**Background**

Farm, plant and garage mechanics grease bearings and joints through small nipples, often outdoors and with one glove on. They need a hand-lever grease gun that builds enough pressure to clear a stiff nipple, and that reloads quickly from a cartridge or a tub. We plan to sell 50,000 a year.

**Goals**

- Reach at least 350 bar at the outlet, with no more than 350 N from the hand, friction included, measured at the middle of the hand.
- Deliver at least 1.2 cm³ a stroke.
- Hold one standard 400 g cartridge, or at least 450 cm³ of loose grease.
- Leave both hands free while grease goes in, for a full or a part fill.
- Ask no more than 130 N for any loading action.
- Let trapped air out without tools and without taking off the pipe.

**Constraints**

- Cartridge: 53.5 mm outside, 51.8 mm bore, 235 mm long.
- Outlet: M10 × 1 internal thread. Customers' pipes and hoses screw in up to 8 mm.
- Packed for travel, the gun lies in a service drawer 430 × 160 × 70 mm.
- Mass, empty: no more than 1.6 kg.
- Mineral-oil grease up to NLGI 2, rain, dust, −10 to +50 °C.
- Factory cost: aim for €9, packing excluded.

The choice of processes and suppliers is open.

---

## What 350 bar asks of one hand

I design the pump for 400 bar, to leave margin over the 350 asked. Three load cases follow:

- pump and outlet at 400 bar;
- the hand closing the lever against that pressure;
- the barrel, which sees only feed pressure, taken as 1 bar.

The lever folds back along the barrel to fit the drawer. Its hand centre is 278 mm from the link rivet and the plunger rivet is 32.5 mm along. Over the working stroke the hand has at worst an 8:1 advantage. The plunger travels 29.5 mm, of which 20.6 mm pumps.

| Plunger | Output | Hand at 350 bar, before friction | |
|---|---|---|---|
| 8 mm | 1.03 cm³ | 218 N | too little grease |
| **9 mm** | **1.31 cm³** | **276 N** | chosen |
| 10 mm | 1.62 cm³ | 341 N | over 350 N with friction |

At 400 bar the 9 mm plunger carries 63.6 mm² × 40 MPa = 2.5 kN, and the hand 316 N.

## The main choices

| Choice | Alternative | Why it loses |
|---|---|---|
| Lever on a rocking link | Fixed pivot, slotted plunger eye | Over 55° the rivet would move 14 mm sideways, sliding in a slot under 2.2 kN |
| Plunger uncovers an inlet port | Second ball valve | With the outlet's ball and spring it needs 2.4 bar; atmosphere plus feed give 1.5 at most |
| Friction lock on the rod | One notch at full draw | Holds there only, so not for part fills |
| Die-cast aluminium head | Steel, cut from solid | 2.9 times the density, and most of the bar becomes chips: wrong for €9 |
| Thread rolled in 1.2 mm tube | Thread cut in 2 mm tube | A 53.15 mm bore will not take the cartridge; in 1.2 mm tube a cut 2 mm pitch would use up the wall |

## Grease in, grease out

Opening the lever draws the plunger's tip 2.3 mm past the 6 mm inlet port. Grease fills the vacuum in the bore. Closing covers the port and traps the charge. The fit, 0.02 mm on diameter, has to hold the pressure. Leakage along the plunger meets the port first, so the O-ring near the mouth only wipes and keeps air out.

A 5 mm ball in the outlet boss stops the return. Its spring rests in a hollow plug, 10 mm long, at the bottom of the outlet thread. That leaves 10 mm of thread for the pipe.

Where it holds pressure, the pump's wall is 3.5 mm. With radii of 8 and 4.5 mm, 400 bar gives 77 MPa. Round the outlet thread, in a 15.6 mm boss, it gives 96 MPa. The alloy yields near 160 MPa. Both sums are for smooth walls. Where the 3.5 mm outlet hole breaks into the bore, the stress may be two to three times the bore's 77 MPa, 154 to 231 MPa, so perhaps past yield: it must be worked out before release, and the head thickened or lined there if it is.

## A barrel round a cartridge

The tube is 57.15 mm outside with a 54.75 mm bore, 0.6 mm clear of the cartridge all round. A rolled bead behind the thread lands in the head's collar. It takes the tightening torque and sets the gasket's squeeze at 0.3 mm.

The follower travels 225 mm. Drawn back, its seal stands 235.8 mm from the barrel's mouth, so a 235 mm cartridge drops in. Loose capacity, net of the rod, is 2,305 mm² × 225 mm = 519 cm³.

The follower spring gives 0.353 N/mm: 29 N with the barrel empty and 109 N drawn back. One a fifth stronger would feed cold grease little better, yet break the 130 N limit.

## Holding the follower back anywhere

A spring-steel tab sits on the rod, in a slot of the end cap's dome. Its hole bites the rod at two edges 1.8 mm apart, and it rocks 13.3 mm from the axis. It therefore holds from a friction of 1.8 / (2 × 13.3) = 0.07, below the 0.1 or so of greasy steel. A thumb squares the tab and frees the rod.

The tab's thumb end reaches about 38 mm from the axis. Pointed sideways it would make the gun 70 mm thick, all that the drawer has, so it is turned to within 29° of the lever's plane.

The rod slides home through the follower after loading. For priming, its cross pin passes a slotted catch and turns a quarter, so the handle can push the grease.

## Letting the air out

A button in the head's front pushes a pin inward, which lifts an O-ring off a conical seat. Air leaves by a side hole in the vent's hexagon. A spring shuts it.

## Materials and processes at 50,000 a year

| Piece | Material | Process, and what it asks |
|---|---|---|
| Head | aluminium A380, chromed | die cast, then turned, drilled, reamed, tapped; 1.5° draft, a pocket under the lug |
| Lever, link | S355 sheet, 2.28 and 1.9 mm, chromed | pressed; one thickness each |
| Plunger | C45 | turned, cross drilled, hardened, ground |
| Valve plug, vent body, vent button, rod | 11SMnPb30, zinc plated | turned from bar |
| Vent pin | C10C, zinc plated | cold headed; groove rolled |
| Barrel | S235 tube, powder coated | thread and bead rolled |
| End cap | DC01, 1.21 mm, zinc plated | drawn, pierced, rolled onto the barrel |
| Catch, front plate | DC01, 1.21 mm | stamped |
| Locking tab | spring steel, 1.52 mm | stamped hard; hole sized after tumbling, to keep its edges sharp |
| T-handle | aluminium A380 | die cast, drilled, tapped |
| Grip / rear support | TPE / acetal | injection moulded; draft |
| Seal / sleeve / gasket | nitrile | compression moulded / extruded / die cut |
| Four springs | spring steel | coiled |

Bought: the ball, two O-rings, three 6 mm rivets, two 3 mm semi-tubular rivets and a 3 × 12 spring pin.

## Putting it together

1. Ball, check spring and plug go into the outlet; then the plunger's O-ring and the gasket.
2. Lever, plunger and link are riveted together. The plunger slides in, and the link is riveted to the lug.
3. The vent is built and screwed in with sealant. The grip is pushed on.
4. The sleeve goes onto the barrel, then the cap with its tab and spring, rolled on for good.
5. The follower is riveted and threaded on the pinned rod. Spring, rod and follower enter from the front, and the handle is screwed on.
6. The barrel is screwed into the head.

## Check

| Target | Verdict |
|---|---|
| 350 bar | smooth pump and outlet walls met, 77 and 96 MPa at 400 bar against 160; the outlet hole's edge in the bore not shown; riveted joints, sealing and fatigue to be tested; a limit that keeps the pump below 400 bar missed |
| Hand up to 350 N | met: 276 N, about 300 N with friction of 0.1 in the bore and rivets |
| 1.2 cm³ a stroke | met: 1.31 cm³ with the bore full |
| Cartridge | met, with 0.8 mm to spare in length |
| 450 cm³ loose | met: 519 cm³ |
| Both hands free, any fill | met when new, from a friction of 0.07; a worn rod and hole to be tested |
| Loading up to 130 N | to be tested: 109 N from the spring, plus seal drag |
| Air out without tools | met: a thumb presses the button, with about 15 N |
| M10 × 1, 8 mm | met: 10 mm |
| 430 × 160 × 70 mm | met: 390 × 143 × 63.5 mm |
| 1.6 kg | met: 1.40 kg |
| Weather, grease, −10 to +50 °C | to be tested; cold feed is the doubt, at 0.13 bar near empty |
| €9 | not costed; the cast head without a bore liner, pressed lever and rolled-on cap serve it, the relief valve adds to it |

Weak spots:

- The link pulls at an angle, so the plunger's rivet is pushed sideways with up to 0.8 kN at 400 bar. The aluminium at the bore's mouth bears more: 0.65 kN × 64 / 34.5 = 1.2 kN where pumping starts. Wear must be tested, and the bore given a steel liner if it wears.
- The long lever keeps the force low but sweeps the hand about 260 mm a stroke.
- Drawn back, the follower spring is 41.8 mm long and about 1 mm from solid, well under normal spring practice. The follower lands on the cap first, but the spring's wire and coils must be worked out again for more room.
- About 300 N wrenched against the open stop is, by estimate, enough to bend the link. This stays open: the link needs thicker sheet, or the stop a better place.
- The rod's end enters the rear of a fresh cartridge by about 6 mm.

## A hand can outpush the pump

There is no relief valve: a 350 N hand reaches about 440 bar, past the 400 bar I design for, and someone leaning on the lever goes higher and could burst a hose or the head beside the other hand. Before release the head must get a relief valve, not yet drawn in the model below, that opens above 350 bar, holds the pump below 400 and returns the grease to the barrel. Still to be worked out:

- Its place. The port must open beyond the plunger's tip at the end of the stroke, or the plunger covers it. Less than 4 mm of bore is left there, beside the outlet's hole, and the way back to the barrel must come out inside the gasket.
- Its spring. On a 2 mm seat, 350 bar pushes with 110 N and 400 bar with 126 N. The error in setting and the spring's rise as the valve lifts must share those 16 N.
- Its flow. A trial with cold grease must show that the valve passes a hard stroke and still holds the pump below 400 bar.

design.py (build123d, millimetres) builds the pieces and their assembly, and ends with product, the parts list, where each made piece names the folder of its shop programs. Its other words: bodies: what moves as one, the first standing still; joins: how the copies of a body hold; joints: a tree, each at 0 in the pose drawn; after: joints that move first; holds_by: the pair that keeps a setting, or hand, or load; flexible: thin and springy; stops: copies that meet at the end of a range; loops: pins that close a linkage; springs: their two ends; order: each copy with the way it comes from, and how far; show: about six seconds of the product at work; stands: false if it is held, hung or bolted down; set: formed after fitting; comes_out: pulls right out; yearly: how many are made in a year; spec: the ratings, loads, sizes and flows of such a product. Part 1 of 2:

FILE: design.py
"""Lever-action grease gun, 500 cm3. The barrel lies along x, the lever swings toward +y, the air vent is on top."""
from math import acos, atan, cos, degrees, hypot, radians, sin, sqrt, tan

from build123d import *


# Barrel and sleeve
BARREL_D, BARREL_WALL, BARREL_L = 57.15, 1.2, 285.5
BARREL_BORE = BARREL_D - 2 * BARREL_WALL  # takes the 53.5 x 235 cartridge
THREAD_D, THREAD_PITCH, THREAD_L = 58.5, 2, 9.7  # round-crested, rolled into the full wall of the tube
BEAD_D, BEAD_W = 59.6, 1.3  # a rolled bead lands in the collar and sets the gasket's squeeze
RELIEF_D, RELIEF_W, LEAD_D = 58.9, 3, 59.8  # plain bores behind and before the head's thread
SLEEVE_X, SLEEVE_L, SLEEVE_D, SLEEVE_BORE, RIBS, RIB_H = 142.5, 118.5, 61, 55.3, 125, 0.5

# Head; x = 0 is the front edge of its collar
COLLAR_D, COLLAR_L, CROWN_H, HEAD_WALL, PARTING_X, DRAFT = 63.5, 17, 6.5, 3.2, 1.5, 1.5
SEAT_X, GASKET_T, GASKET_BORE, SQUEEZE = 3, 1.5, 51, 0.3
BARREL_X = SEAT_X + GASKET_T - SQUEEZE
BEAD_X = BARREL_X + THREAD_L
PUMP_X, PUMP_D, MOUTH_Y = -7, 16, 39.7
BORE_D, BORE_END, REAM_END, BORE_DRILL, BORE_LEAD_Y, BORE_LEAD_ANGLE = 9, -22, -20.5, 8.7, 37.5, 60
INLET_D, INLET_Y = 6, 6
GLAND_Y, GLAND_D, GLAND_W, RING_CORD = 32, 11.5, 2, 1.5  # the plunger's O-ring
OUTLET_Y, OUTLET_X, OUTLET_D, OUTLET_ROOT_D = -22.8, -34.5, 15.6, 16.6
PORT_D, PITCH, PORT_THREAD_L, PORT_CHAMFER = 10, 1, 18.5, 0.5  # M10x1, the standard thread of grease pipes and hoses; 10 mm stay free for them
PORT_DRILL = PORT_D - PITCH
LUG_X, LUG_Y, LUG_R, LUG_W, WEB_W = -24, -2.5, 7, 13.8, 6
CORE_X, CORE_L, CORE_W, CORE_TOP = -17, 3.6, 9, 3.5  # a pocket under the lug keeps its walls even
VENT_Z, VENT_BOSS_X, VENT_BOSS_D = 20, -5.5, 14.5

# Check valve inside the outlet
VALVE_X, VALVE_HOLE, BALL_D = -14.5, 3.5, 5
PLUG_L, PLUG_THREAD_L, PLUG_NOSE_D, PLUG_BORE, PLUG_BORE_L, PLUG_SLOT_W, PLUG_SLOT_H = 10, 7.5, 8.6, 6.2, 8, 1.6, 2.5
BALL_X = VALVE_X - sqrt(BALL_D**2 - VALVE_HOLE**2) / 2

# Air vent, from its inner end outward
VENT_X, VENT_L, VENT_THREAD_L, VENT_HEX, VENT_CORNERS, VENT_HEX_L, VENT_TIP_D = 2.5, 23, 11.5, 12.7, 14.2, 3.7, 8.4
VENT_TAPER, VENT_GAUGE = 1 / 16, 7.5  # M10x1 taper, DIN 158: it wedges tight with the hexagon clear of the boss
VENT_STUD_D = [PORT_D + (z - VENT_GAUGE) * VENT_TAPER for z in (0, VENT_THREAD_L)]
VENT_SEAT_D, VENT_HOLE, VENT_BORE, VENT_BORE_L = 6.2, 4.5, 7, 14.5
BLEED_D, BLEED_Z = 1.5, 13.5  # air leaves by this hole in the hexagon, however far the button is pressed
PIN_D, PIN_L, PIN_HEAD_D, PIN_HEAD_H, PIN_GAP = 3.02, 23.4, 6.5, 1.5, 0.7
PIN_COLLAR_D, PIN_COLLAR_L, PIN_GROOVE_D, PIN_GROOVE_W, PIN_RING = 4, 7, 3.2, 1.7, 3  # the groove's shoulder lifts the O-ring off its seat
PIN_PROFILE = [(0, -PIN_HEAD_H), (PIN_HEAD_D / 2 - 0.3, -PIN_HEAD_H), (PIN_HEAD_D / 2, 0.3 - PIN_HEAD_H), (PIN_HEAD_D / 2, 0),
               (PIN_COLLAR_D / 2, 0), (PIN_COLLAR_D / 2, PIN_COLLAR_L), (PIN_D / 2, PIN_COLLAR_L + 1.2), (PIN_D / 2, PIN_L - 0.4), (PIN_D / 2 - 0.2, PIN_L), (0, PIN_L)]
BUTTON_D, BUTTON_H, BUTTON_L, BUTTON_NECK_D, BUTTON_COVE, BUTTON_SHANK_D, BUTTON_SHANK_L, VENT_TRAVEL = 9.5, 1.2, 10, 4.5, 1, 6, 6, 4
BUTTON_HOLE, BUTTON_DRILL, BUTTON_HOLE_L = 3, 2.8, 4.5
BUTTON_Z = VENT_L + VENT_TRAVEL + BUTTON_H - BUTTON_L

# Lever and link; the lever's origin is its rivet in the link
RIVET_D, RIVET_HOLE = 6, 6.2  # the heads are spun over, so that the joints keep their side play
LEVER_T, LEVER_W, LEVER_BACK, LEVER_BELLY, NOSE_U, NOSE_V, LEVER_END = 2.28, 14, 13.5, -12, -13.5, 5, 316
FLARE_U, TAIL_W, TAIL_BELLY = 170, 16.6, -8.5  # the tail stays an open channel
EYE_U, EYE_V, LEVER_ANGLE, LEVER_SWING = 32.5, -5, 8.5, 55
STOP_ANGLE, STOP_L = 28.5, 2.5  # the land on the lever's nose that meets the end of the link's web
BARB_U, BARB_L, BARB_H = 247, 5, 0.8  # a barb on each cheek catches in the grip
BARB = [(BARB_U, TAIL_BELLY + 0.5), (BARB_U + 0.7, TAIL_BELLY - BARB_H), (BARB_U + 1.5, TAIL_BELLY - BARB_H), (BARB_U + BARB_L, TAIL_BELLY + 0.5)]
LINK_T, LINK_L, LINK_R, LINK_GAP, LINK_BEND, LINK_CORNER, LINK_WEB = 1.9, 51, 7, LEVER_W + 0.4, 1.6, 1, (9, 41.5)
LINK_W, LINK_BACK = LINK_GAP + 2 * LINK_T, LINK_R + LINK_BEND + LINK_T
PLUNGER_D, PLUNGER_L, PLUNGER_TOP, PLUNGER_CHAMFER = BORE_D - 0.02, 64, 7, 0.6  # length from the rivet to the tip
EYE = Vector(EYE_U, EYE_V).rotate(Axis.Z, LEVER_ANGLE)
LINK_ANGLE = degrees(acos((PUMP_X - EYE.X - LUG_X) / LINK_L))
PIVOT = Vector(LUG_X, LUG_Y) + Vector(LINK_L, 0).rotate(Axis.Z, LINK_ANGLE)
EYE_Y = PIVOT.Y + EYE.Y

# Grip, in the lever's frame
GRIP_U, GRIP_END, GRIP_W, GRIP_BACK, GRIP_BELLY, GRIP_STRETCH = 205, 319, 22.4, 15.8, -11.4, 0.25
GROOVE_U, GROOVE_PITCH, GROOVES, RING_GROOVES, GROOVE_W, GROOVE_H = 229.5, 3.75, 17, 4, 2.4, 0.8
BUMP_U, BUMP_PITCH, BUMPS, BUMP_H = 249.5, 19, 4, 4.8

# End cap, from its rim, and locking tab
CAP_X, CAP_T, CAP_L, CAP_BORE, CAP_MOUTH = 274, 1.21, 18.5, 58.5, 59
WAIST_Z, WAIST_W, CAP_LINE, CAP_LINE_W, CAP_LINE_H = 6, 2, 11.5, 0.5, 0.25  # the waist is rolled in ahead of the barrel's widened end
POCKET_D, POCKET_H = 38.6, 1.5  # centres the follower spring
DOME_D, DOME_SHOULDER, DOME_H, DOME_TOP_D = 29, 25.5, 31, 11.5
ROD_D, ROD_HOLE = 7.938, 8.3  # 5/16 in bar
TAB_T, TAB_W, TAB_L, TAB_TURN = 1.52, 16, 16.5, 29
TAB_BEND, TAB_KINK, TAB_REACH, TAB_CORNER = 6.5, 6, 21, 6.5
TAB_HOLE, TONGUE_L, TONGUE_W = 8, 15, 6  # the reamed hole locks on a greasy rod
TAB_SIDE = [(-TONGUE_L, TONGUE_W / 2), (4.5 - TONGUE_L, TONGUE_W / 2), (-TAB_HOLE / 2, TAB_W / 2)]
TAB_TILT = degrees(acos(ROD_D / hypot(TAB_HOLE, TAB_T)) - atan(TAB_T / TAB_HOLE))  # both edges of its hole bite the rod
FULCRUM_R, FULCRUM_Z, SLOT_W, SLOT_H = DOME_D / 2 - CAP_T, 22.5, TAB_W + 0.4, 2
SLOT = [(y * SLOT_W / 2, FULCRUM_Z + z) for y, z in ((0, 0), (1, -0.7), (1, SLOT_H), (-1, SLOT_H), (-1, -0.7))]
WINDOW_W, WINDOW_H = TONGUE_W + 0.6, 3.7  # its roof stops the tongue when the tab is square to the rod
WINDOW = [(y * WINDOW_W / 2, FULCRUM_Z + TAB_T - z * WINDOW_H) for y, z in ((1, 1), (1, 0), (-1, 0), (-1, 1))]
NOTCH_R = TONGUE_L + 1  # the window runs out through the dome's foot, so the tongue falls freely as rod and hole wear
NOTCH = [(-x, y * WINDOW_W / 2) for x, y in ((NOTCH_R, 1), (NOTCH_R, -1), (DOME_D / 3, -1), (DOME_D / 3, 1))]
TAB_Z = FULCRUM_Z - FULCRUM_R * tan(radians(TAB_TILT)) + TAB_T / 2 / cos(radians(TAB_TILT))

# T-handle, from the face of its boss
HANDLE_X, HANDLE_H, HANDLE_T, HANDLE_TURN, BOSS_D, BOSS_L = CAP_X + DOME_H, 30, 14.5, 21, 13, 14.5
SOCKET_D, SOCKET_L, HANDLE_HOLE_L = 8, 6, 25  # the rod's full diameter enters the boss
BOW_R, BOW_ANGLE, BOW_T, FINGER_R, NECK_W = 52, 68, 6.5, 56, 12

# Rod and follower
ROD_X, STUD_D, STUD_L, STUD_NECK_D, CROSS_PIN_X, CROSS_PIN_D, CROSS_PIN_L = 8.5, 6, 12, 4.7, 12, 3, 12
TRAVEL = 225  # from just behind the barrel's bead to 236 from its mouth, where the seal is clear of a cartridge
ROD_L = HANDLE_X - ROD_X + SOCKET_L + 0.25  # its shoulder seats in the socket's cone
PLATE_T, PLATE_D, SMALL_RIVET_D, SMALL_RIVET_HOLE, RIVET_PITCH = 1.21, 42, 3, 3.2, 27
SMALL_HEAD_D, SMALL_HEAD_H, SMALL_BORE, SMALL_ROLL_D = 5.5, 0.9, 2.1, 4.5
CATCH_L, CATCH_W, CATCH_H, CATCH_GAP, CATCH_BEND, CATCH_CORNER, CATCH_SLOT_L, CATCH_SLOT_W = 36, 19, 5.8, 14, 1, 5, 13, 3.6
SEAL_T, SEAL_HEEL_D, SEAL_BORE, SEAL_SPACER_HOLE, SEAL_RIB_D, SEAL_RIB_H = 3, 46, 7.5, 5.6, 38, 0.4
LIP_D, LIP_Z, LIP_T, NOSE_D, NOSE_Z = 55.6, -1.6, 1.2, 49.8, -5.5
SUPPORT_D, SUPPORT_T, SKIRT_D, SKIRT_T, HUB_D, HUB_L, SPACER_D = 49.5, 2.5, 51, 2.2, 12.5, 16, 6  # backs the seal past its heel, and enters a cartridge's 51.8 bore
GUIDES, GUIDE_D, GUIDE_L, GUIDE_T, GUIDE_TIP_T = 6, 39.2, 28, 1.4, 0.8  # ribs in the cup centre the follower spring
CATCH_X = CROSS_PIN_X + CROSS_PIN_D / 2
PLATE_X = CATCH_X + CATCH_H
SEAL_X = PLATE_X + PLATE_T
SUPPORT_X = SEAL_X + SEAL_T
FLOOR_X = CAP_X + CAP_L - CAP_T
POCKET_X = FLOOR_X + POCKET_H
SKIRT_L = FLOOR_X - SUPPORT_X - TRAVEL
STACK = 2 * PLATE_T + SEAL_T + SUPPORT_T

# Springs: wire, outside diameter, active coils, free length, fitted length
CHECK_SPRING_X = BALL_X - sqrt(BALL_D**2 - 3.6**2) / 2
TAB_SEAT_Z = TAB_Z + TAB_T / 2 / cos(radians(TAB_TILT))
TAB_SPRING_Z = TAB_SEAT_Z + 5 * tan(radians(TAB_TILT))  # it touches the tilted tab on one side
CHECK_SPRING = (0.4, 4.4, 3, 6.2, CHECK_SPRING_X - VALVE_X + PLUG_BORE_L)  # opens at 2.4 bar
VENT_SPRING = (0.6, 6, 5, 14.5, BUTTON_Z - VENT_L + VENT_BORE_L)
TAB_SPRING = (0.6, 10, 3, 13, DOME_H - CAP_T - TAB_SPRING_Z)
MAIN_SPRING = (2.2, 37.4, 15.5, 350, POCKET_X - SUPPORT_X - SUPPORT_T)  # 29 N empty, 109 N drawn back

UP = (Align.CENTER, Align.CENTER, Align.MIN)


def turned(*points):
    """The solid of an (r, z) outline about z."""
    with BuildPart() as part:
        with BuildSketch(Plane.XZ):
            Polygon(*points, align=None)
        revolve(axis=Axis.Z)
    return part.part


def drilled(d, depth):
    """The room that a 118 degree drill leaves, from z = 0 upward."""
    return turned((0, 0), (d / 2, 0), (d / 2, depth), (0, depth + 0.3 * d))


def drafted(outline, width):
    """A wall of the head that thins toward the front; `width` is taken at the link's rivet."""
    with BuildPart() as wall:
        extrude(outline, amount=width, both=True)
        for side in (1, -1):
            split(bisect_by=Plane((LUG_X, 0, side * width / 2), z_dir=(tan(radians(DRAFT)), 0, -side)))
        fillet(wall.edges().filter_by(lambda e: abs(e.center().Z) > 1 and e.center().X < PUMP_X - 1), 0.8)
    return wall.part


def lug_core(length=LUG_W):
    with BuildPart() as core:
        with BuildSketch(Plane((CORE_X, LUG_Y, CORE_TOP), x_dir=(0, 1, 0), z_dir=(0, 0, -1))):
            SlotOverall(CORE_W, CORE_L)
        extrude(amount=length, taper=-DRAFT)
        fillet(core.edges().group_by(Axis.Z)[-1], 0.8)
    return core.part


def head_casting():
    """The head as cast, cored but not yet machined."""
    r, lean, nose = COLLAR_D / 2, tan(radians(DRAFT)), LUG_X - LUG_R
    with BuildSketch() as lug:  # carries the link
        Polygon((PUMP_X, LUG_Y + LUG_R + 3), (nose, LUG_Y + LUG_R - 1.2), (nose, LUG_Y - LUG_R + 0.6), (PUMP_X, LUG_Y - LUG_R - 0.5), align=None)
        fillet(vertices().group_by(Axis.X)[0], LUG_R - 0.6)
    with BuildSketch() as web:  # braces the outlet
        throat = (LUG_X - 0.5, LUG_Y - LUG_R - 1.5)
        Polygon((PUMP_X, LUG_Y), (nose + 3, LUG_Y), throat, (nose - 1, OUTLET_Y), (PUMP_X, OUTLET_Y), align=None)
        fillet(vertices().sort_by_distance(throat)[0], 4)
    walls = drafted(lug.sketch, LUG_W), drafted(web.sketch, WEB_W)
    with BuildPart() as hollow:  # under the crown, around the pump and the vent
        with BuildSketch():
            with BuildLine():
                Polyline((HEAD_WALL - CROWN_H, 0), (COLLAR_L, 0), (COLLAR_L, GASKET_BORE / 2 + 0.8), (0.9, GASKET_BORE / 2 - 0.2))
                TangentArc((HEAD_WALL - CROWN_H, 0), (0.9, GASKET_BORE / 2 - 0.2), tangent=(0, 1))
            make_face()
        revolve(axis=Axis.X)
        with Locations((PUMP_X, 0, 0)):
            Cylinder(PUMP_D / 2, COLLAR_D, rotation=(90, 0, 0), mode=Mode.SUBTRACT)
        with Locations(Plane.YZ.offset(VENT_BOSS_X) * Pos(0, VENT_Z)):
            Cone(VENT_BOSS_D / 2 + 1, VENT_BOSS_D / 2, VENT_X - VENT_BOSS_X, align=UP, mode=Mode.SUBTRACT)
    with BuildPart() as head:
        with BuildSketch(Plane.XZ.offset(-OUTLET_Y)):  # pump cylinder
            front, back = PUMP_D / 2 * (1 - lean), PUMP_D / 2 + (PARTING_X - PUMP_X) * lean
            Polygon((PUMP_X - PUMP_D / 2, front), (PUMP_X - PUMP_D / 2, -front), (PARTING_X, -back), (PARTING_X, back), align=None)
            fillet(vertices().group_by(Axis.X)[0], PUMP_D / 2 - 0.5)
        extrude(amount=MOUTH_Y - OUTLET_Y, dir=(0, 1, 0))
        with Locations(Plane.YZ.offset(OUTLET_X) * Pos(OUTLET_Y, 0) * Rot(Z=180)):  # outlet boss
            Cone(OUTLET_D / 2, OUTLET_ROOT_D / 2, PARTING_X - OUTLET_X, align=UP)
        fillet(head.edges(Select.NEW).filter_by(lambda e: e.center().X < 1), 2)
        for wall in walls:
            add(wall)
            fillet(head.edges(Select.NEW), 0.8)
        with BuildSketch():  # collar and crown
            with BuildLine():
                Polyline((-CROWN_H, 0), (COLLAR_L, 0), (COLLAR_L, r - 0.8), (COLLAR_L - 0.5, r - 0.3), (0, r))
                TangentArc((-CROWN_H, 0), (0, r), tangent=(0, 1))
            make_face()
        revolve(axis=Axis.X)
        fillet(head.edges(Select.NEW), 1)
        with BuildSketch(Plane.XY.rotated((18, 0, 0))):  # the collar's edge is rounded, but for where the cylinder passes
            with BuildLine():
                Polyline((-0.6, r - 0.8), (-0.6, r + 1), (1.1, r + 1), (1.1, r + 0.05))
                RadiusArc((-0.6, r - 0.8), (1.1, r + 0.05), 2.5)
            make_face()
        revolve(axis=Axis.X, revolution_arc=360 - 2 * 18, mode=Mode.SUBTRACT)
        fillet(head.edges().sort_by(Axis.X)[0], 0.8)
        with Locations(Plane.YZ.offset(VENT_BOSS_X) * Pos(0, VENT_Z)):  # vent boss
            Cone(VENT_BOSS_D / 2, VENT_BOSS_D / 2 + 1, -VENT_BOSS_X, align=UP)
        fillet(head.edges(Select.NEW), 1)
        with Locations(Pos(PIVOT) * Rot(Z=LEVER_ANGLE) * Pos(EYE_U, LEVER_BELLY - 0.1)):  # the cylinder's end stops the lever
            Box(40, 20, 20, align=(Align.CENTER, Align.MIN, Align.CENTER), mode=Mode.SUBTRACT)
        add([hollow.part, lug_core()], mode=Mode.SUBTRACT)
    return head.part


def make_head():
    with BuildPart() as head:
        add(head_casting())
        with BuildSketch():  # gasket seat, relief, barrel thread and the cone that stops the barrel's bead
            r, wide, lead, relief = THREAD_D / 2, RELIEF_D / 2, LEAD_D / 2, SEAT_X + RELIEF_W
            Polygon((SEAT_X, 0), (COLLAR_L, 0), (COLLAR_L, lead), (BEAD_X + lead - r, lead), (BEAD_X, r), (relief, r), (relief, wide), (SEAT_X, wide), align=None)
        revolve(axis=Axis.X, mode=Mode.SUBTRACT)
        with Locations(Plane((PUMP_X, EYE_Y, 0), z_dir=(0, -1, 0))):  # pump bore and O-ring groove
            add(drilled(BORE_DRILL, EYE_Y - BORE_END), mode=Mode.SUBTRACT)
            Cylinder(BORE_D / 2, EYE_Y - REAM_END, align=UP, mode=Mode.SUBTRACT)
            with Locations((0, 0, EYE_Y - GLAND_Y)):
                Cylinder(GLAND_D / 2, GLAND_W, mode=Mode.SUBTRACT)
        with Locations(Plane.ZX.offset(BORE_LEAD_Y) * Pos(0, PUMP_X)):  # lead-in for the plunger
            Cone(BORE_D / 2, BORE_D / 2 + 3 * tan(radians(BORE_LEAD_ANGLE / 2)), 3, align=UP, mode=Mode.SUBTRACT)
        with Locations(Plane.YZ.offset(OUTLET_X) * Pos(OUTLET_Y, 0)):  # outlet thread, valve room and seat
            Cylinder(PORT_D / 2, PORT_THREAD_L, align=UP, mode=Mode.SUBTRACT)
            Cylinder(PORT_DRILL / 2, VALVE_X - OUTLET_X, align=UP, mode=Mode.SUBTRACT)
            Cylinder(VALVE_HOLE / 2, PUMP_X - OUTLET_X, align=UP, mode=Mode.SUBTRACT)
        with Locations(Plane.YZ.offset(PUMP_X)):  # inlet port and vent thread
            with Locations((INLET_Y, 0)):
                Cylinder(INLET_D / 2, SEAT_X - PUMP_X, align=UP, mode=Mode.SUBTRACT)
            with Locations((0, VENT_Z)):
                Cylinder(PORT_D / 2, SEAT_X - PUMP_X, align=UP, mode=Mode.SUBTRACT)
        with Locations(Plane.YZ.offset(OUTLET_X) * Pos(OUTLET_Y, 0), Plane.YZ.offset(VENT_BOSS_X) * Pos(0, VENT_Z)):  # countersinks
            Cone(PORT_D / 2 + PORT_CHAMFER, PORT_D / 2, PORT_CHAMFER, align=UP, mode=Mode.SUBTRACT)
        with Locations((LUG_X, LUG_Y)):
            Cylinder(RIVET_HOLE / 2, 2 * LUG_W, mode=Mode.SUBTRACT)
    return head.part


def make_ring(outside, bore, length):
    with BuildPart() as ring:
        with BuildSketch():
            Circle(outside / 2)
            Circle(bore / 2, mode=Mode.SUBTRACT)
        extrude(amount=length)
    return ring.part


def make_gasket():
    return make_ring(THREAD_D, GASKET_BORE, GASKET_T)


def make_spring(wire, outside, coils, free, fitted):
    """The room that a coil spring takes as fitted."""
    return make_ring(outside, outside - 2 * wire, fitted)


def make_plunger():
    """Tip at z = 0."""
    with BuildPart() as plunger:
        Cylinder(PLUNGER_D / 2, PLUNGER_L + PLUNGER_TOP, align=UP)
        chamfer(plunger.edges().filter_by(GeomType.CIRCLE), PLUNGER_CHAMFER)
        with Locations(Pos(0, 0, PLUNGER_L) * Rot(X=90)):
            Cylinder(RIVET_HOLE / 2, BORE_D + 1, mode=Mode.SUBTRACT)
    return plunger.part


def make_valve_plug():
    """Its nose seats round the ball at z = 0. Grease leaves by the screwdriver slot, which reaches past the spring."""
    neck = PLUG_L - PLUG_THREAD_L
    with BuildPart() as plug:
        add(turned((PLUG_BORE / 2, 0), (PLUG_NOSE_D / 2, 0), (PLUG_NOSE_D / 2, neck), (PORT_D / 2, neck + 0.7), (PORT_D / 2, PLUG_L - 0.7),
                   (PLUG_NOSE_D / 2, PLUG_L), (0, PLUG_L), (0, PLUG_BORE_L), (PLUG_BORE / 2, PLUG_BORE_L)))
        with Locations((0, 0, PLUG_L - PLUG_SLOT_H)):
            Box(PORT_D + 1, PLUG_SLOT_W, PLUG_SLOT_H, align=UP, mode=Mode.SUBTRACT)
    return plug.part

def make_vent_body():
    """The conical seat of the O-ring opens at z = 0."""
    shoulder, floor = VENT_THREAD_L + VENT_HEX_L, VENT_L - VENT_BORE_L
    tip, root = (d / 2 for d in VENT_STUD_D)
    with BuildPart() as body:
        with BuildSketch():
            RegularPolygon(VENT_HEX / 2, 6, major_radius=False)
        extrude(amount=VENT_L)
        add(turned((VENT_SEAT_D / 2, 0), (tip - 0.7, 0), (tip + 0.35 * VENT_TAPER, 0.7), (root, VENT_THREAD_L), (VENT_HEX / 2 - 0.2, VENT_THREAD_L),
                   (VENT_CORNERS / 2, VENT_THREAD_L + 0.6), (VENT_CORNERS / 2, shoulder), (VENT_TIP_D / 2, VENT_L),
                   (VENT_BORE / 2, VENT_L), (VENT_BORE / 2, floor), (VENT_HOLE / 2, floor), (VENT_HOLE / 2, (VENT_SEAT_D - VENT_HOLE) / 2)), mode=Mode.INTERSECT)
        with Locations(Pos(Z=BLEED_Z) * Rot(X=-90)):
            Cylinder(BLEED_D / 2, VENT_HEX, align=UP, mode=Mode.SUBTRACT)
    return body.part


def make_vent_pin():
    """The face that backs the O-ring at z = 0."""
    with BuildPart() as pin:
        add(turned(*PIN_PROFILE))
        add(make_ring(PIN_HEAD_D, PIN_GROOVE_D, PIN_GROOVE_W), mode=Mode.SUBTRACT)
    return pin.part


def make_vent_button():
    """The face that the spring presses at z = 0."""
    r, neck, brim = BUTTON_SHANK_D / 2, BUTTON_NECK_D / 2, BUTTON_L - BUTTON_H
    with BuildPart() as button:
        add(turned((0, 0), (r, 0), (r, BUTTON_SHANK_L), (neck, BUTTON_SHANK_L + r - neck), (neck, brim), (BUTTON_D / 2, brim),
                   (BUTTON_D / 2, BUTTON_L - 0.4), (BUTTON_D / 2 - 0.4, BUTTON_L), (0, BUTTON_L)))
        fillet(button.edges().filter_by(GeomType.CIRCLE).filter_by(lambda e: abs(e.radius - neck) < 0.01), BUTTON_COVE)
        add(drilled(BUTTON_DRILL, BUTTON_HOLE_L + 0.6), mode=Mode.SUBTRACT)
        Cylinder(BUTTON_HOLE / 2, BUTTON_HOLE_L, align=UP, mode=Mode.SUBTRACT)
    return button.part


def lever_skin(inset):
    """The lever's channel filled solid, `inset` under its outside; it widens toward the grip."""
    def section(u, width):
        with BuildSketch(Plane.YZ.offset(u)) as sketch:
            r, centre = width / 2 - inset, LEVER_BACK - width / 2
            with BuildLine():
                Polyline((centre, r), (LEVER_BELLY - 5, r), (LEVER_BELLY - 5, -r), (centre, -r))
                ThreePointArc((centre, r), (centre + r, 0), (centre, -r))
            make_face()
        return sketch.sketch

    flare = [section(FLARE_U + (GRIP_U - FLARE_U) * k / 4, LEVER_W + (TAIL_W - LEVER_W) * (1 - cos(radians(45 * k))) / 2) for k in range(5)]
    with BuildPart() as skin:
        loft(flare)
        extrude(flare[0], FLARE_U - NOSE_U + 10, dir=(-1, 0, 0))
        extrude(flare[-1], LEVER_END - GRIP_U + 10, dir=(1, 0, 0))
    return skin.part


def make_lever():
    with BuildPart() as lever:
        with BuildSketch():
            land = Vector(NOSE_U, NOSE_V) + Vector(0, -STOP_L).rotate(Axis.Z, STOP_ANGLE)
            with BuildLine():
                Polyline((GRIP_U, TAIL_BELLY), (LEVER_END, TAIL_BELLY), (LEVER_END, LEVER_BACK + 1), (NOSE_U, LEVER_BACK + 1),
                         (NOSE_U, NOSE_V), land, (land.X + land.Y - LEVER_BELLY, LEVER_BELLY), (FLARE_U, LEVER_BELLY))
                TangentArc((FLARE_U, LEVER_BELLY), (GRIP_U, TAIL_BELLY), tangent=(1, 0))
            make_face()
            Polygon(*BARB, align=None)
            with Locations((0, 0), (EYE_U, EYE_V)):
                Circle(RIVET_HOLE / 2, mode=Mode.SUBTRACT)
        extrude(amount=TAIL_W, both=True)
        add(lever_skin(0), mode=Mode.INTERSECT)
        add(lever_skin(LEVER_T), mode=Mode.SUBTRACT)
    return lever.part


def make_link():
    """From its rivet in the head along x; the web lies toward +y."""
    with BuildPart() as link:
        with BuildSketch(Plane.YZ.offset(-LINK_R)):
            for inset, mode in ((0, Mode.ADD), (LINK_T, Mode.SUBTRACT)):
                RectangleRounded(2 * (LINK_BACK - inset), LINK_W - 2 * inset, LINK_BEND + LINK_T - inset, mode=mode)
            with Locations((-LINK_R, 0)):
                Rectangle(LINK_W, 2 * LINK_W, align=(Align.MAX, Align.CENTER), mode=Mode.SUBTRACT)
        extrude(amount=LINK_L + 2 * LINK_R)
        with BuildSketch():
            SlotCenterPoint((LINK_L / 2, 0), (0, 0), 2 * LINK_R)
            with Locations((LINK_WEB[0], 0)):
                Rectangle(LINK_WEB[1] - LINK_WEB[0], LINK_W, align=Align.MIN)
            fillet(vertices().filter_by(lambda v: round(v.X, 1) in LINK_WEB and abs(v.Y - LINK_R) < 0.01), LINK_CORNER)
            with Locations((0, 0), (LINK_L, 0)):
                Circle(RIVET_HOLE / 2, mode=Mode.SUBTRACT)
        extrude(amount=LINK_W, both=True, mode=Mode.INTERSECT)
    return link.part


def grip_section(u, inset=0):
    """Widest at the parting line, v = 0."""
    w, back, belly = GRIP_W / 2 - inset, GRIP_BACK - inset, GRIP_BELLY + inset
    with BuildSketch(Plane.YZ.offset(u)) as sketch:
        Polygon((0, w), (belly, w - 0.6), (belly, 0.6 - w), (0, -w), (back, 0.8 - w), (back, w - 0.8), align=None)
        fillet(vertices().group_by(Axis.X)[-1], 10.2 - inset)
        fillet(vertices().group_by(Axis.X)[0], 7 - inset)
    return sketch.sketch


def grip_bore():
    """The lever's tail, a little tighter."""
    r, centre = TAIL_W / 2 - GRIP_STRETCH, LEVER_BACK - TAIL_W / 2
    with BuildPart() as bore:
        with BuildSketch(Plane.YZ.offset(GRIP_U)):
            with BuildLine():
                Polyline((centre, r), (TAIL_BELLY + GRIP_STRETCH, r), (TAIL_BELLY + GRIP_STRETCH, -r), (centre, -r))
                ThreePointArc((centre, r), (centre + r, 0), (centre, -r))
            make_face()
        extrude(amount=LEVER_END - GRIP_U)
        with BuildSketch():
            Polygon(*BARB, align=None)
        extrude(amount=r, both=True)
    return bore.part


def grip_body():
    with BuildPart() as groove:
        Box(GROOVE_W, 2 * GRIP_W, 2 * GRIP_W)
        loft([grip_section(u, depth) for u, depth in ((-GROOVE_W / 2, -0.2), (-0.3, GROOVE_H), (0.3, GROOVE_H), (GROOVE_W / 2, -0.2))], ruled=True, mode=Mode.SUBTRACT)
    with BuildPart() as bump:
        for v, length, width, corner in ((GRIP_BELLY + 5, 15, 18, 5), (GRIP_BELLY - BUMP_H, 6, 9, 2.2)):
            with BuildSketch(Plane.XZ.offset(-v)):
                RectangleRounded(length, width, corner)
        loft()
        fillet(bump.edges().group_by(Axis.Y)[0], 1.5)
    with BuildPart() as grip:
        extrude(grip_section(GRIP_U), GRIP_END - GRIP_U, dir=(1, 0, 0))
        fillet(grip.edges().group_by(Axis.X)[-1], 4)
        fillet(grip.edges().group_by(Axis.X)[0], 0.8)
        places = [(GROOVE_U + k * GROOVE_PITCH, 0) for k in range(GROOVES)]
        with Locations(*places[:RING_GROOVES]):
            add(groove.part, mode=Mode.SUBTRACT)
        with Locations(*places[RING_GROOVES:]):
            add(groove.part.split(Plane.ZX), mode=Mode.SUBTRACT)
        with Locations(*[(BUMP_U + k * BUMP_PITCH, 0) for k in range(BUMPS)]):
            add(bump.part)
    return grip.part


def make_grip():
    return grip_body() - grip_bore()


def barrel_blank(length=BARREL_L):
    """The tube with its thread; the mouth at z = 0."""
    r, thread, bore = BARREL_D / 2, THREAD_D / 2, BARREL_BORE / 2
    return turned((bore, 0), (thread - 0.4, 0), (thread, 0.4), (thread, THREAD_L), (r, THREAD_L), (r, length), (bore, length))


def make_barrel():
    r, bore, rim = BARREL_D / 2, BARREL_BORE / 2, CAP_X - BARREL_X
    rise, crest = (BEAD_D - BARREL_D) / 2, THREAD_L + (BEAD_D - THREAD_D) / 2
    with BuildPart() as barrel:
        with Locations((0, 0, rim)):  # the rear end is rolled out into the cap
            add(cap_skin(0))
            add(cap_skin(-BARREL_WALL), mode=Mode.SUBTRACT)
        split(bisect_by=Plane.XY.offset(rim + WAIST_Z))
        split(bisect_by=Plane.XY.offset(BARREL_L), keep=Keep.BOTTOM)
        add(barrel_blank(rim + WAIST_Z))
        add(turned((r, crest - rise), (r + rise, crest), (r + rise, crest + BEAD_W), (r, crest + BEAD_W + rise)))  # the bead, and its hollow
        add(turned((bore, crest + 0.5 - rise), (bore + rise, crest + 0.5), (bore + rise, crest + BEAD_W - 0.5), (bore, crest + BEAD_W - 0.5 + rise)), mode=Mode.SUBTRACT)
    return barrel.part


def sleeve_outline():
    """Flat-topped ribs with vee grooves between them."""
    tooth = ((SLEEVE_D / 2 - RIB_H, 0), (SLEEVE_D / 2, 0.3), (SLEEVE_D / 2, 0.7))
    return [(r * cos(a), r * sin(a)) for k in range(RIBS) for r, part in tooth for a in [radians(360 * (k + part) / RIBS)]]


def make_sleeve():
    with BuildPart() as sleeve:
        with BuildSketch():
            Polygon(*sleeve_outline(), align=None)
            Circle(SLEEVE_BORE / 2, mode=Mode.SUBTRACT)
        extrude(amount=SLEEVE_L)
    return sleeve.part


def cap_skin(grow, rolled=True):
    """The room inside the cap, grown by `grow`; it runs on past the rim. As drawn, before it is rolled, its wall is straight."""
    floor, dome, top, mouth = CAP_L - CAP_T, DOME_D / 2 - CAP_T, DOME_H - CAP_T, (CAP_MOUTH if rolled else CAP_BORE) / 2
    waist = [(mouth, 1), (BARREL_D / 2, WAIST_Z - WAIST_W / 2), (BARREL_D / 2, WAIST_Z + WAIST_W / 2), (CAP_BORE / 2, WAIST_Z + 1.5 * WAIST_W)]
    corners = [*((point, 3) for point in waist if rolled), ((CAP_BORE / 2, floor), 3), ((POCKET_D / 2 + 1.8, floor), 2 * CAP_T),
               ((POCKET_D / 2, floor + POCKET_H), CAP_T + 0.3), ((dome, floor + POCKET_H), 2 * CAP_T), ((dome, DOME_SHOULDER), 2.5), ((DOME_TOP_D / 2, top), 2.5)]
    with BuildPart() as skin:
        with BuildSketch(Plane.XZ):
            Polygon((-5, -8), (mouth, -8), *[point for point, _ in corners], (-5, top), align=None)
            for point, radius in corners:
                fillet(vertices().sort_by_distance(point)[0], radius)
            offset(amount=grow, kind=Kind.INTERSECTION)
            split(bisect_by=Plane.YZ)
        revolve(axis=Axis.Z)
    return skin.part


def make_end_cap(rolled=True):
    with BuildPart() as cap:
        add(cap_skin(CAP_T, rolled))
        add(cap_skin(0, rolled), mode=Mode.SUBTRACT)
        split(bisect_by=Plane.XY)
        Cylinder(ROD_HOLE / 2, DOME_H, align=UP, mode=Mode.SUBTRACT)
        for outline, way in ((SLOT, 1), (WINDOW, -1)):  # the tab rocks on the peak of the slot; its tongue lies in the window
            with BuildSketch(Plane.YZ):
                Polygon(*outline, align=None)
            extrude(amount=way * DOME_D, mode=Mode.SUBTRACT)
        with BuildSketch():
            Polygon(*NOTCH, align=None)
        extrude(amount=FULCRUM_Z, mode=Mode.SUBTRACT)
        if rolled:
            with Locations((0, 0, CAP_LINE)):  # the fine line round the cap
                add(make_ring(COLLAR_D, CAP_BORE + 2 * (CAP_T - CAP_LINE_H), CAP_LINE_W), mode=Mode.SUBTRACT)
    return cap.part


def make_locking_tab():
    """Its hole at the origin, in the middle of the strip; the thumb's end rises toward +x."""
    with BuildPart() as tab:
        with BuildSketch(Plane.XY.offset(-TAB_T / 2)):
            Polygon(*[(x, -y) for x, y in TAB_SIDE], (TAB_L, -TAB_W / 2), (TAB_L, TAB_W / 2), *reversed(TAB_SIDE), align=None)
            fillet(vertices().filter_by(lambda v: v.X < 0), 1)
            Circle(TAB_HOLE / 2, mode=Mode.SUBTRACT)
        extrude(amount=TAB_T)
        end, bend = tab.faces().sort_by(Axis.X)[-1], Axis((TAB_L, 0, TAB_T / 2 + TAB_BEND), (0, -1, 0))
        revolve(end, bend, TAB_KINK)
        extrude(end.rotate(bend, TAB_KINK), TAB_REACH)
        fillet(tab.edges().filter_by(lambda e: e.length < TAB_T + 0.01).sort_by(Axis.X)[-2:], TAB_CORNER)
    return tab.part


def handle_casting():
    """The bow spans x, and is drafted both ways from y = 0."""
    with BuildPart() as handle:
        with BuildSketch(Plane.XZ):
            with Locations((0, HANDLE_H - BOW_R)):
                Circle(BOW_R)
            with Locations((0, HANDLE_H - BOW_T - FINGER_R)):
                Circle(FINGER_R, mode=Mode.SUBTRACT)
            with Locations((0, HANDLE_H - BOW_R)):  # the tips lie on radii of the bow
                Triangle(b=2 * BOW_R, c=2 * BOW_R, A=BOW_ANGLE, rotation=180, align=(Align.CENTER, Align.MAX), mode=Mode.INTERSECT)
            with Locations((0, BOSS_L)):
                Rectangle(NECK_W, HANDLE_H - BOSS_L - 2, align=(Align.CENTER, Align.MIN))
            fillet(vertices().filter_by(lambda v: abs(v.X) > NECK_W), 2.2)
            fillet(vertices().filter_by(lambda v: abs(v.X) < NECK_W and BOSS_L + 1 < v.Y < HANDLE_H - 1), 6)
        extrude(amount=HANDLE_T / 2, taper=2, both=True)
        sides = handle.faces().filter_by(Axis.Y)
        fillet(sides.edges().filter_by(lambda e: e.center().Z > BOSS_L + 0.5), 1.6)
        add(turned((BOSS_D / 2 - 0.1, BOSS_L), (NECK_W, BOSS_L), (NECK_W, BOSS_L + 6), (BOSS_D / 2 + 3.5, BOSS_L + 6)), mode=Mode.SUBTRACT)  # the neck runs into the round boss
        Cylinder(BOSS_D / 2, BOSS_L + 1, align=UP)
        chamfer(handle.edges().sort_by(Axis.Z)[0], 0.8)
    return handle.part


def make_t_handle():
    with BuildPart() as handle:
        add(handle_casting())
        add(drilled(STUD_D - PITCH, HANDLE_HOLE_L), mode=Mode.SUBTRACT)
        add(drilled(SOCKET_D, SOCKET_L), mode=Mode.SUBTRACT)
        Cylinder(STUD_D / 2, SOCKET_L + STUD_L + 2, align=UP, mode=Mode.SUBTRACT)  # M6
    return handle.part


def make_rod():
    r, stud, neck, end = ROD_D / 2, STUD_D / 2, STUD_NECK_D / 2, ROD_L + STUD_L
    with BuildPart() as rod:
        add(turned((0, 0), (r - 0.6, 0), (r, 0.6), (r, ROD_L - 0.4), (r - 0.4, ROD_L), (neck, ROD_L), (neck, ROD_L + 2), (stud, ROD_L + 2), (stud, end - 0.7), (stud - 0.7, end), (0, end)))
        with Locations(Pos(0, 0, CROSS_PIN_X - ROD_X) * Rot(Y=90)):
            Cylinder(CROSS_PIN_D / 2, ROD_D + 1, mode=Mode.SUBTRACT)
    return rod.part


def follower_holes():
    """The holes for the rod and the two rivets."""
    with BuildSketch() as holes:
        Circle(ROD_HOLE / 2)
        with GridLocations(RIVET_PITCH, 0, 2, 1):
            Circle(SMALL_RIVET_HOLE / 2)
    return holes.sketch


def make_catch():
    """A bridge, front face at z = 0. The cross pin passes its slot and turns behind it, to push the follower."""
    x, low, high = CATCH_GAP / 2 + PLATE_T / 2, PLATE_T / 2, CATCH_H - PLATE_T / 2
    with BuildPart() as catch:
        with BuildSketch(Plane.XZ):
            with BuildLine():
                FilletPolyline((-CATCH_L / 2, high), (-x, high), (-x, low), (x, low), (x, high), (CATCH_L / 2, high), radius=CATCH_BEND + PLATE_T / 2)
            trace(line_width=PLATE_T)
        extrude(amount=CATCH_W / 2, both=True)
        with BuildSketch():
            RectangleRounded(CATCH_L, CATCH_W, CATCH_CORNER)
            add(follower_holes(), mode=Mode.SUBTRACT)
            SlotOverall(CATCH_SLOT_L, CATCH_SLOT_W, rotation=90, mode=Mode.SUBTRACT)
        extrude(amount=CATCH_H, mode=Mode.INTERSECT)
    return catch.part


def make_front_plate():
    with BuildPart() as plate:
        with BuildSketch():
            Circle(PLATE_D / 2)
            add(follower_holes(), mode=Mode.SUBTRACT)
        extrude(amount=PLATE_T)
    return plate.part


def make_follower_seal():
    """A thin-walled cup: the lip points forward, to -z, and grease spreads it against the wall; it folds in to the bore of a cartridge, led by its nose."""
    lip, heel, nose, disc, rib, bore = LIP_D / 2, SEAL_HEEL_D / 2, NOSE_D / 2, PLATE_D / 2, SEAL_RIB_D / 2, SEAL_BORE / 2
    with BuildPart() as seal:
        add(turned((bore, 0), (rib - 0.8, 0), (rib - 0.3, -SEAL_RIB_H), (rib + 0.3, -SEAL_RIB_H), (rib + 0.8, 0), (disc - 0.3, 0), (disc, SEAL_T - LIP_T),
                   (heel - 0.4, SEAL_T - LIP_T), (lip - LIP_T, LIP_Z + 0.3), (nose - LIP_T, NOSE_Z), (nose, NOSE_Z), (lip, LIP_Z), (lip, LIP_Z + 0.8),
                   (heel, SEAL_T), (ROD_HOLE / 2 + 0.2, SEAL_T), (bore, 0.8)))
        with GridLocations(RIVET_PITCH, 0, 2, 1):
            Cylinder(SEAL_SPACER_HOLE / 2, SEAL_T, align=UP, mode=Mode.SUBTRACT)
    return seal.part


def make_rear_support():
    """A cup that backs the seal, seats the spring and lands on the cap at full travel. Two spacers reach through the seal and bear the rivets."""
    base, mouth, hub = SUPPORT_D / 2, SKIRT_D / 2, HUB_D / 2
    with BuildPart() as guide:
        for z, edge, thickness in ((SUPPORT_T, GUIDE_D / 2, GUIDE_T), (SUPPORT_T + GUIDE_L, mouth - SKIRT_T, GUIDE_TIP_T)):
            with BuildSketch(Plane.XY.offset(z)), Locations((edge, 0)):
                Rectangle(base - SKIRT_T / 2 - edge, thickness, align=(Align.MIN, Align.CENTER))
        loft()
    with BuildPart() as support:
        add(turned((ROD_HOLE / 2, 0), (base, 0), (mouth, SKIRT_L), (mouth - SKIRT_T, SKIRT_L), (base - SKIRT_T, SUPPORT_T),
                   (hub + 0.3, SUPPORT_T), (hub, HUB_L), (ROD_HOLE / 2 + 0.2, HUB_L)))
        fillet(support.edges().filter_by(GeomType.CIRCLE).group_by(Axis.Z)[1], 0.5)
        with PolarLocations(0, GUIDES):
            add(guide.part)
        with Locations((0, 0, -SEAL_T)), GridLocations(RIVET_PITCH, 0, 2, 1):
            Cylinder(SPACER_D / 2, SEAL_T, align=UP)
            Cylinder(SMALL_RIVET_HOLE / 2, SEAL_T + SUPPORT_T, align=UP, mode=Mode.SUBTRACT)
    return support.part


def make_follower_rivet():
    """Semi-tubular, as set: the head bears on the support at z = 0, and the end is rolled over on the steel catch."""
    r, head, bore, roll = SMALL_RIVET_D / 2, SMALL_HEAD_D / 2, SMALL_BORE / 2, SMALL_ROLL_D / 2
    with BuildPart() as rivet:
        with BuildSketch(Plane.XZ):
            with BuildLine():
                TangentArc((0, SMALL_HEAD_H), (head, SMALL_HEAD_H / 4), tangent=(1, 0))
                Polyline((head, SMALL_HEAD_H / 4), (head, 0), (r, 0), (r, -STACK), (roll, -STACK))
                TangentArc((roll, -STACK), (bore, -STACK), tangent=(0, -1))
                Polyline((bore, -STACK), (0, 0.4 - STACK), (0, SMALL_HEAD_H))
            make_face()
        revolve(axis=Axis.Z)
    return rivet.part


def make_rivet(d, grip):
    """As set: a round head at z = 0 and at z = -grip."""
    r, h = 0.875 * d, 0.6 * d
    with BuildPart() as rivet:
        with BuildSketch(Plane.XZ):
            with BuildLine():
                Polyline((r, 0), (d / 2, 0), (d / 2, -grip), (r, -grip))
                TangentArc((0, h), (r, 0), tangent=(1, 0))
                TangentArc((0, -grip - h), (r, -grip), tangent=(1, 0))
                Line((0, h), (0, -grip - h))
            make_face()
        revolve(axis=Axis.Z)
    return rivet.part

def make_cross_pin():
    """As fitted, sprung down from 3.4 to its hole."""
    with BuildPart() as pin:
        with Locations((0, 0, -CROSS_PIN_L / 2)):
            Cylinder(CROSS_PIN_D / 2, CROSS_PIN_L)
            chamfer(pin.edges().filter_by(GeomType.CIRCLE), 0.6, 0.3)
            Cylinder(CROSS_PIN_D / 2 - 0.6, CROSS_PIN_L, mode=Mode.SUBTRACT)
            Box(0.36, CROSS_PIN_D, CROSS_PIN_L, align=(Align.CENTER, Align.MAX, Align.CENTER), mode=Mode.SUBTRACT)
    return pin.part


def make_o_ring(bore):
    return Torus((bore + RING_CORD) / 2, RING_CORD / 2)


def at(x, y=0, z=0):
    """A point of the gun, from the barrel's axis."""
    return [x, y, z + COLLAR_D / 2]


def rearward(x, y=0, z=0):
    """A piece's z toward the handle, its x toward -y."""
    return Location(Plane(at(x, y, z), x_dir=(0, -1, 0), z_dir=(1, 0, 0)))


def forward(x, y=0, z=0):
    return Location(Plane(at(x, y, z), x_dir=(0, 1, 0), z_dir=(-1, 0, 0)))


def across(y):
    """On the pump's axis, z toward the lever."""
    return Pos(at(PUMP_X, y)) * Rot(X=-90)


LEVER = Pos(at(PIVOT.X, PIVOT.Y)) * Rot(Z=LEVER_ANGLE)
CAP = rearward(CAP_X) * Rot(Z=-TAB_TURN)
TAB = CAP * Pos(Z=TAB_Z) * Rot(Y=-TAB_TILT)
VENT = forward(VENT_X, 0, VENT_Z)

if __name__ == "__main__":
    link_rivet, small_rivet = make_rivet(RIVET_D, LINK_W), make_follower_rivet()
    assembly = Compound(children=[
        Pos(at(0)) * make_head(),  # Head-1
        rearward(SEAT_X) * make_gasket(),  # Head gasket-1
        across(GLAND_Y) * make_o_ring(BORE_D),  # Plunger O-ring-1
        across(EYE_Y - PLUNGER_L) * make_plunger(),  # Plunger-1
        Pos(at(BALL_X, OUTLET_Y)) * Sphere(BALL_D / 2),  # Check ball-1
        forward(CHECK_SPRING_X, OUTLET_Y) * make_spring(*CHECK_SPRING),  # Check spring-1
        forward(VALVE_X, OUTLET_Y) * make_valve_plug(),  # Valve plug-1
        VENT * make_vent_body(),  # Vent body-1
        VENT * Pos(Z=-PIN_GAP) * make_vent_pin(),  # Vent pin-1
        VENT * make_o_ring(PIN_RING),  # Vent O-ring-1
        VENT * Pos(Z=VENT_L - VENT_BORE_L) * make_spring(*VENT_SPRING),  # Vent spring-1
        VENT * Pos(Z=BUTTON_Z) * make_vent_button(),  # Vent button-1
        LEVER * make_lever(),  # Lever-1
        LEVER * make_grip(),  # Grip-1
        Pos(at(LUG_X, LUG_Y)) * Rot(Z=LINK_ANGLE) * make_link(),  # Link-1
        Pos(at(LUG_X, LUG_Y, LINK_W / 2)) * link_rivet,  # Link rivet-1
        LEVER * Pos(Z=LINK_W / 2) * link_rivet,  # Link rivet-2
        LEVER * Pos(EYE_U, EYE_V, LEVER_W / 2) * make_rivet(RIVET_D, LEVER_W),  # Plunger rivet-1
        rearward(BARREL_X) * make_barrel(),  # Barrel-1
        rearward(SLEEVE_X) * make_sleeve(),  # Sleeve-1
        CAP * make_end_cap(),  # End cap-1
        TAB * make_locking_tab(),  # Locking tab-1
        CAP * Pos(Z=TAB_SPRING_Z) * make_spring(*TAB_SPRING),  # Tab spring-1
        rearward(ROD_X) * make_rod(),  # Rod-1
        rearward(CROSS_PIN_X) * Rot(Y=90) * Pos(Z=CROSS_PIN_L / 2) * make_cross_pin(),  # Cross pin-1
        rearward(HANDLE_X) * Rot(Z=-HANDLE_TURN) * make_t_handle(),  # T-handle-1
        rearward(CATCH_X) * make_catch(),  # Catch-1
        rearward(PLATE_X) * make_front_plate(),  # Front plate-1
        rearward(SEAL_X) * make_follower_seal(),  # Follower seal-1
        rearward(SUPPORT_X) * make_rear_support(),  # Rear support-1
        *[rearward(SUPPORT_X + SUPPORT_T, side * RIVET_PITCH / 2) * small_rivet for side in (1, -1)],  # Follower rivet
        rearward(SUPPORT_X + SUPPORT_T) * make_spring(*MAIN_SPRING),  # Follower spring-1
    ])


def made(folder, material, finish, *threads):
    return {"folder": folder, "material": material, "finish": finish, **({"threads": list(threads)} if threads else {})}


def thread(male, d, start, end, pitch=PITCH):
    return {"male": male, "d": d, "pitch": pitch, "from": start, "to": end}


FOLLOWER = ["Rear support-1", "Follower seal-1", "Front plate-1", "Catch-1", "Follower rivet-1", "Follower rivet-2"]
FRONT, REAR, OUT, TOP = [-1, 0, 0], [1, 0, 0], [0, 1, 0], [0, 0, 1]
TAB_PLANE, GRIP_WAY = Plane(TAB), Plane(LEVER).x_dir

product = {
    "name": "Lever grease gun, 500 cm3",
    "yearly": 50000,
    "stands": False,
    "pieces": {
        "Head": made("head", "aluminium A380", "chrome", thread(False, THREAD_D, [SEAT_X + RELIEF_W, 0, 0], [BEAD_X, 0, 0], THREAD_PITCH),
                     thread(False, PORT_D, [OUTLET_X, OUTLET_Y, 0], [OUTLET_X + PORT_THREAD_L, OUTLET_Y, 0]),
                     thread(False, PORT_D, [VENT_BOSS_X, 0, VENT_Z], [VENT_X, 0, VENT_Z])),
        "Head gasket": made("head_gasket", "rubber NBR", "black rubber"),
        "Plunger": made("plunger", "steel C45", "steel"),
        "Plunger O-ring": {"bought": f"ORING {BORE_D}x{RING_CORD}", "material": "rubber NBR"},
        "Check ball": {"bought": f"BALL {BALL_D}"},
        "Check spring": made("check_spring", "spring steel", "steel"),
        "Valve plug": made("valve_plug", "free-cutting steel 11SMnPb30", "zinc steel", thread(True, PORT_D, [0, 0, PLUG_L - PLUG_THREAD_L], [0, 0, PLUG_L])),
        "Vent body": made("vent_body", "free-cutting steel 11SMnPb30", "zinc steel", thread(True, PORT_D, [0, 0, 0], [0, 0, VENT_THREAD_L - 1.5])),
        "Vent pin": made("vent_pin", "cold-heading steel C10C", "zinc steel"),
        "Vent O-ring": {"bought": f"ORING {PIN_RING}x{RING_CORD}", "material": "rubber NBR"},
        "Vent spring": made("vent_spring", "spring steel", "steel"),
        "Vent button": made("vent_button", "free-cutting steel 11SMnPb30", "zinc steel"),
        "Lever": made("lever", "structural steel S355", "chrome"),
        "Grip": made("grip", "TPE", "black plastic"),
        "Link": made("link", "structural steel S355", "chrome"),
        "Link rivet": {"bought": f"RIVET {RIVET_D}x{LINK_W:g}", "finish": "zinc steel"},
        "Plunger rivet": {"bought": f"RIVET {RIVET_D}x{LEVER_W}", "finish": "zinc steel"},
        "Barrel": {**made("barrel", "mild steel S235", "#4b4d52 paint", thread(True, THREAD_D, [0, 0, 0.4], [0, 0, THREAD_L], THREAD_PITCH)), "set": True},
        "Sleeve": made("sleeve", "rubber NBR", "black rubber"),
        "End cap": {**made("end_cap", "steel DC01", "zinc steel"), "set": True},
        "Locking tab": made("locking_tab", "spring steel", "zinc steel"),
        "Tab spring": made("tab_spring", "spring steel", "steel"),
        "Rod": made("rod", "free-cutting steel 11SMnPb30", "zinc steel", thread(True, STUD_D, [0, 0, ROD_L + 2], [0, 0, ROD_L + STUD_L])),
        "Cross pin": {"bought": "slotted spring pin ISO 8752 3 x 12, heavy duty, 6.32 kN", "material": "spring steel", "finish": "oiled spring steel", "grams": 0.39, "flexible": True},
        "T-handle": made("t_handle", "aluminium A380", "aluminium", thread(False, STUD_D, [0, 0, SOCKET_L + 1], [0, 0, SOCKET_L + STUD_L + 2])),
        "Catch": made("catch", "steel DC01", "steel"),
        "Front plate": made("front_plate", "steel DC01", "steel"),
        "Follower seal": made("follower_seal", "rubber NBR", "black rubber"),
        "Rear support": made("rear_support", "acetal (POM)", "white plastic"),
        "Follower rivet": {"bought": "semi-tubular rivet 3 x 10, oval head, steel, grips 8.2", "material": "zinc steel", "finish": "zinc steel", "grams": 0.59, "set": True},
        "Follower spring": made("follower_spring", "spring steel", "steel"),
    },
    "bodies": {
        "frame": ["Head-1"],
        "barrel": ["Barrel-1", "Sleeve-1", "End cap-1"],
        "link": ["Link-1", "Link rivet-1", "Link rivet-2"],
        "lever": ["Lever-1", "Grip-1", "Plunger rivet-1"],
        "plunger": ["Plunger-1"],
        "ball": ["Check ball-1"],
        "vent": ["Vent pin-1", "Vent O-ring-1", "Vent button-1"],
        "tab": ["Locking tab-1"],
        "rod": ["Rod-1", "Cross pin-1", "T-handle-1"],
        "follower": FOLLOWER,
    },
    "joins": [["Grip-1", "Lever-1", "press"], ["Sleeve-1", "Barrel-1", "press"], ["Vent button-1", "Vent pin-1", "press"], ["Cross pin-1", "Rod-1", "press"],
              ["End cap-1", "Barrel-1", "crimp"], ["Follower rivet-1", "Catch-1", "stake"], ["Follower rivet-2", "Catch-1", "stake"],
              ["Vent body-1", "Head-1", "glue"], ["T-handle-1", "Rod-1", "glue"]],  # the glue is thread sealant and thread lock
    "joints": [
        {"name": "barrel", "type": "screw", "on": "frame", "moves": "barrel", "at": at(BARREL_X), "axis": REAR, "pitch": THREAD_PITCH, "range": [0, 5.5 * 360], "comes_out": True},
        {"name": "link", "type": "hinge", "on": "frame", "moves": "link", "at": at(LUG_X, LUG_Y), "axis": TOP},
        {"name": "plunger", "type": "slide", "on": "frame", "moves": "plunger", "at": at(PUMP_X, GLAND_Y), "axis": OUT},
        {"name": "lever", "type": "hinge", "on": "plunger", "moves": "lever", "at": at(PUMP_X, EYE_Y), "axis": TOP, "range": [0, LEVER_SWING], "holds_by": "hand"},
        # Grease lifts the ball as far as its flow needs; only the closed-up spring, at 2.5, would stop it
        {"name": "ball", "type": "slide", "on": "frame", "moves": "ball", "at": at(BALL_X, OUTLET_Y), "axis": FRONT, "range": [0, 1.5], "holds_by": "load"},
        {"name": "vent", "type": "slide", "on": "frame", "moves": "vent", "at": at(VENT_X, 0, VENT_Z), "axis": REAR, "range": [0, VENT_TRAVEL]},
        {"name": "tab", "type": "hinge", "on": "barrel", "moves": "tab", "at": (CAP * Pos(FULCRUM_R, 0, FULCRUM_Z)).position, "axis": TAB_PLANE.y_dir, "range": [0, TAB_TILT]},
        # The rod pulls out freely, and needs the tab pressed only to go home
        {"name": "rod", "type": "turn-slide", "on": "barrel", "moves": "rod", "at": at(HANDLE_X), "axis": REAR, "range": [0, TRAVEL], "after": {"tab": TAB_TILT}, "holds_by": ["Locking tab-1", "Rod-1"]},
        # The rod turns inside the follower; a quarter turn lets the pin through the catch, to push for priming
        {"name": "follower", "type": "slide", "on": "rod", "moves": "follower", "at": at(SEAL_X), "axis": REAR, "range": [0, TRAVEL], "holds_by": "load"},
    ],
    "loops": [{"between": ["lever", "link"], "at": at(PIVOT.X, PIVOT.Y), "axis": TOP}],
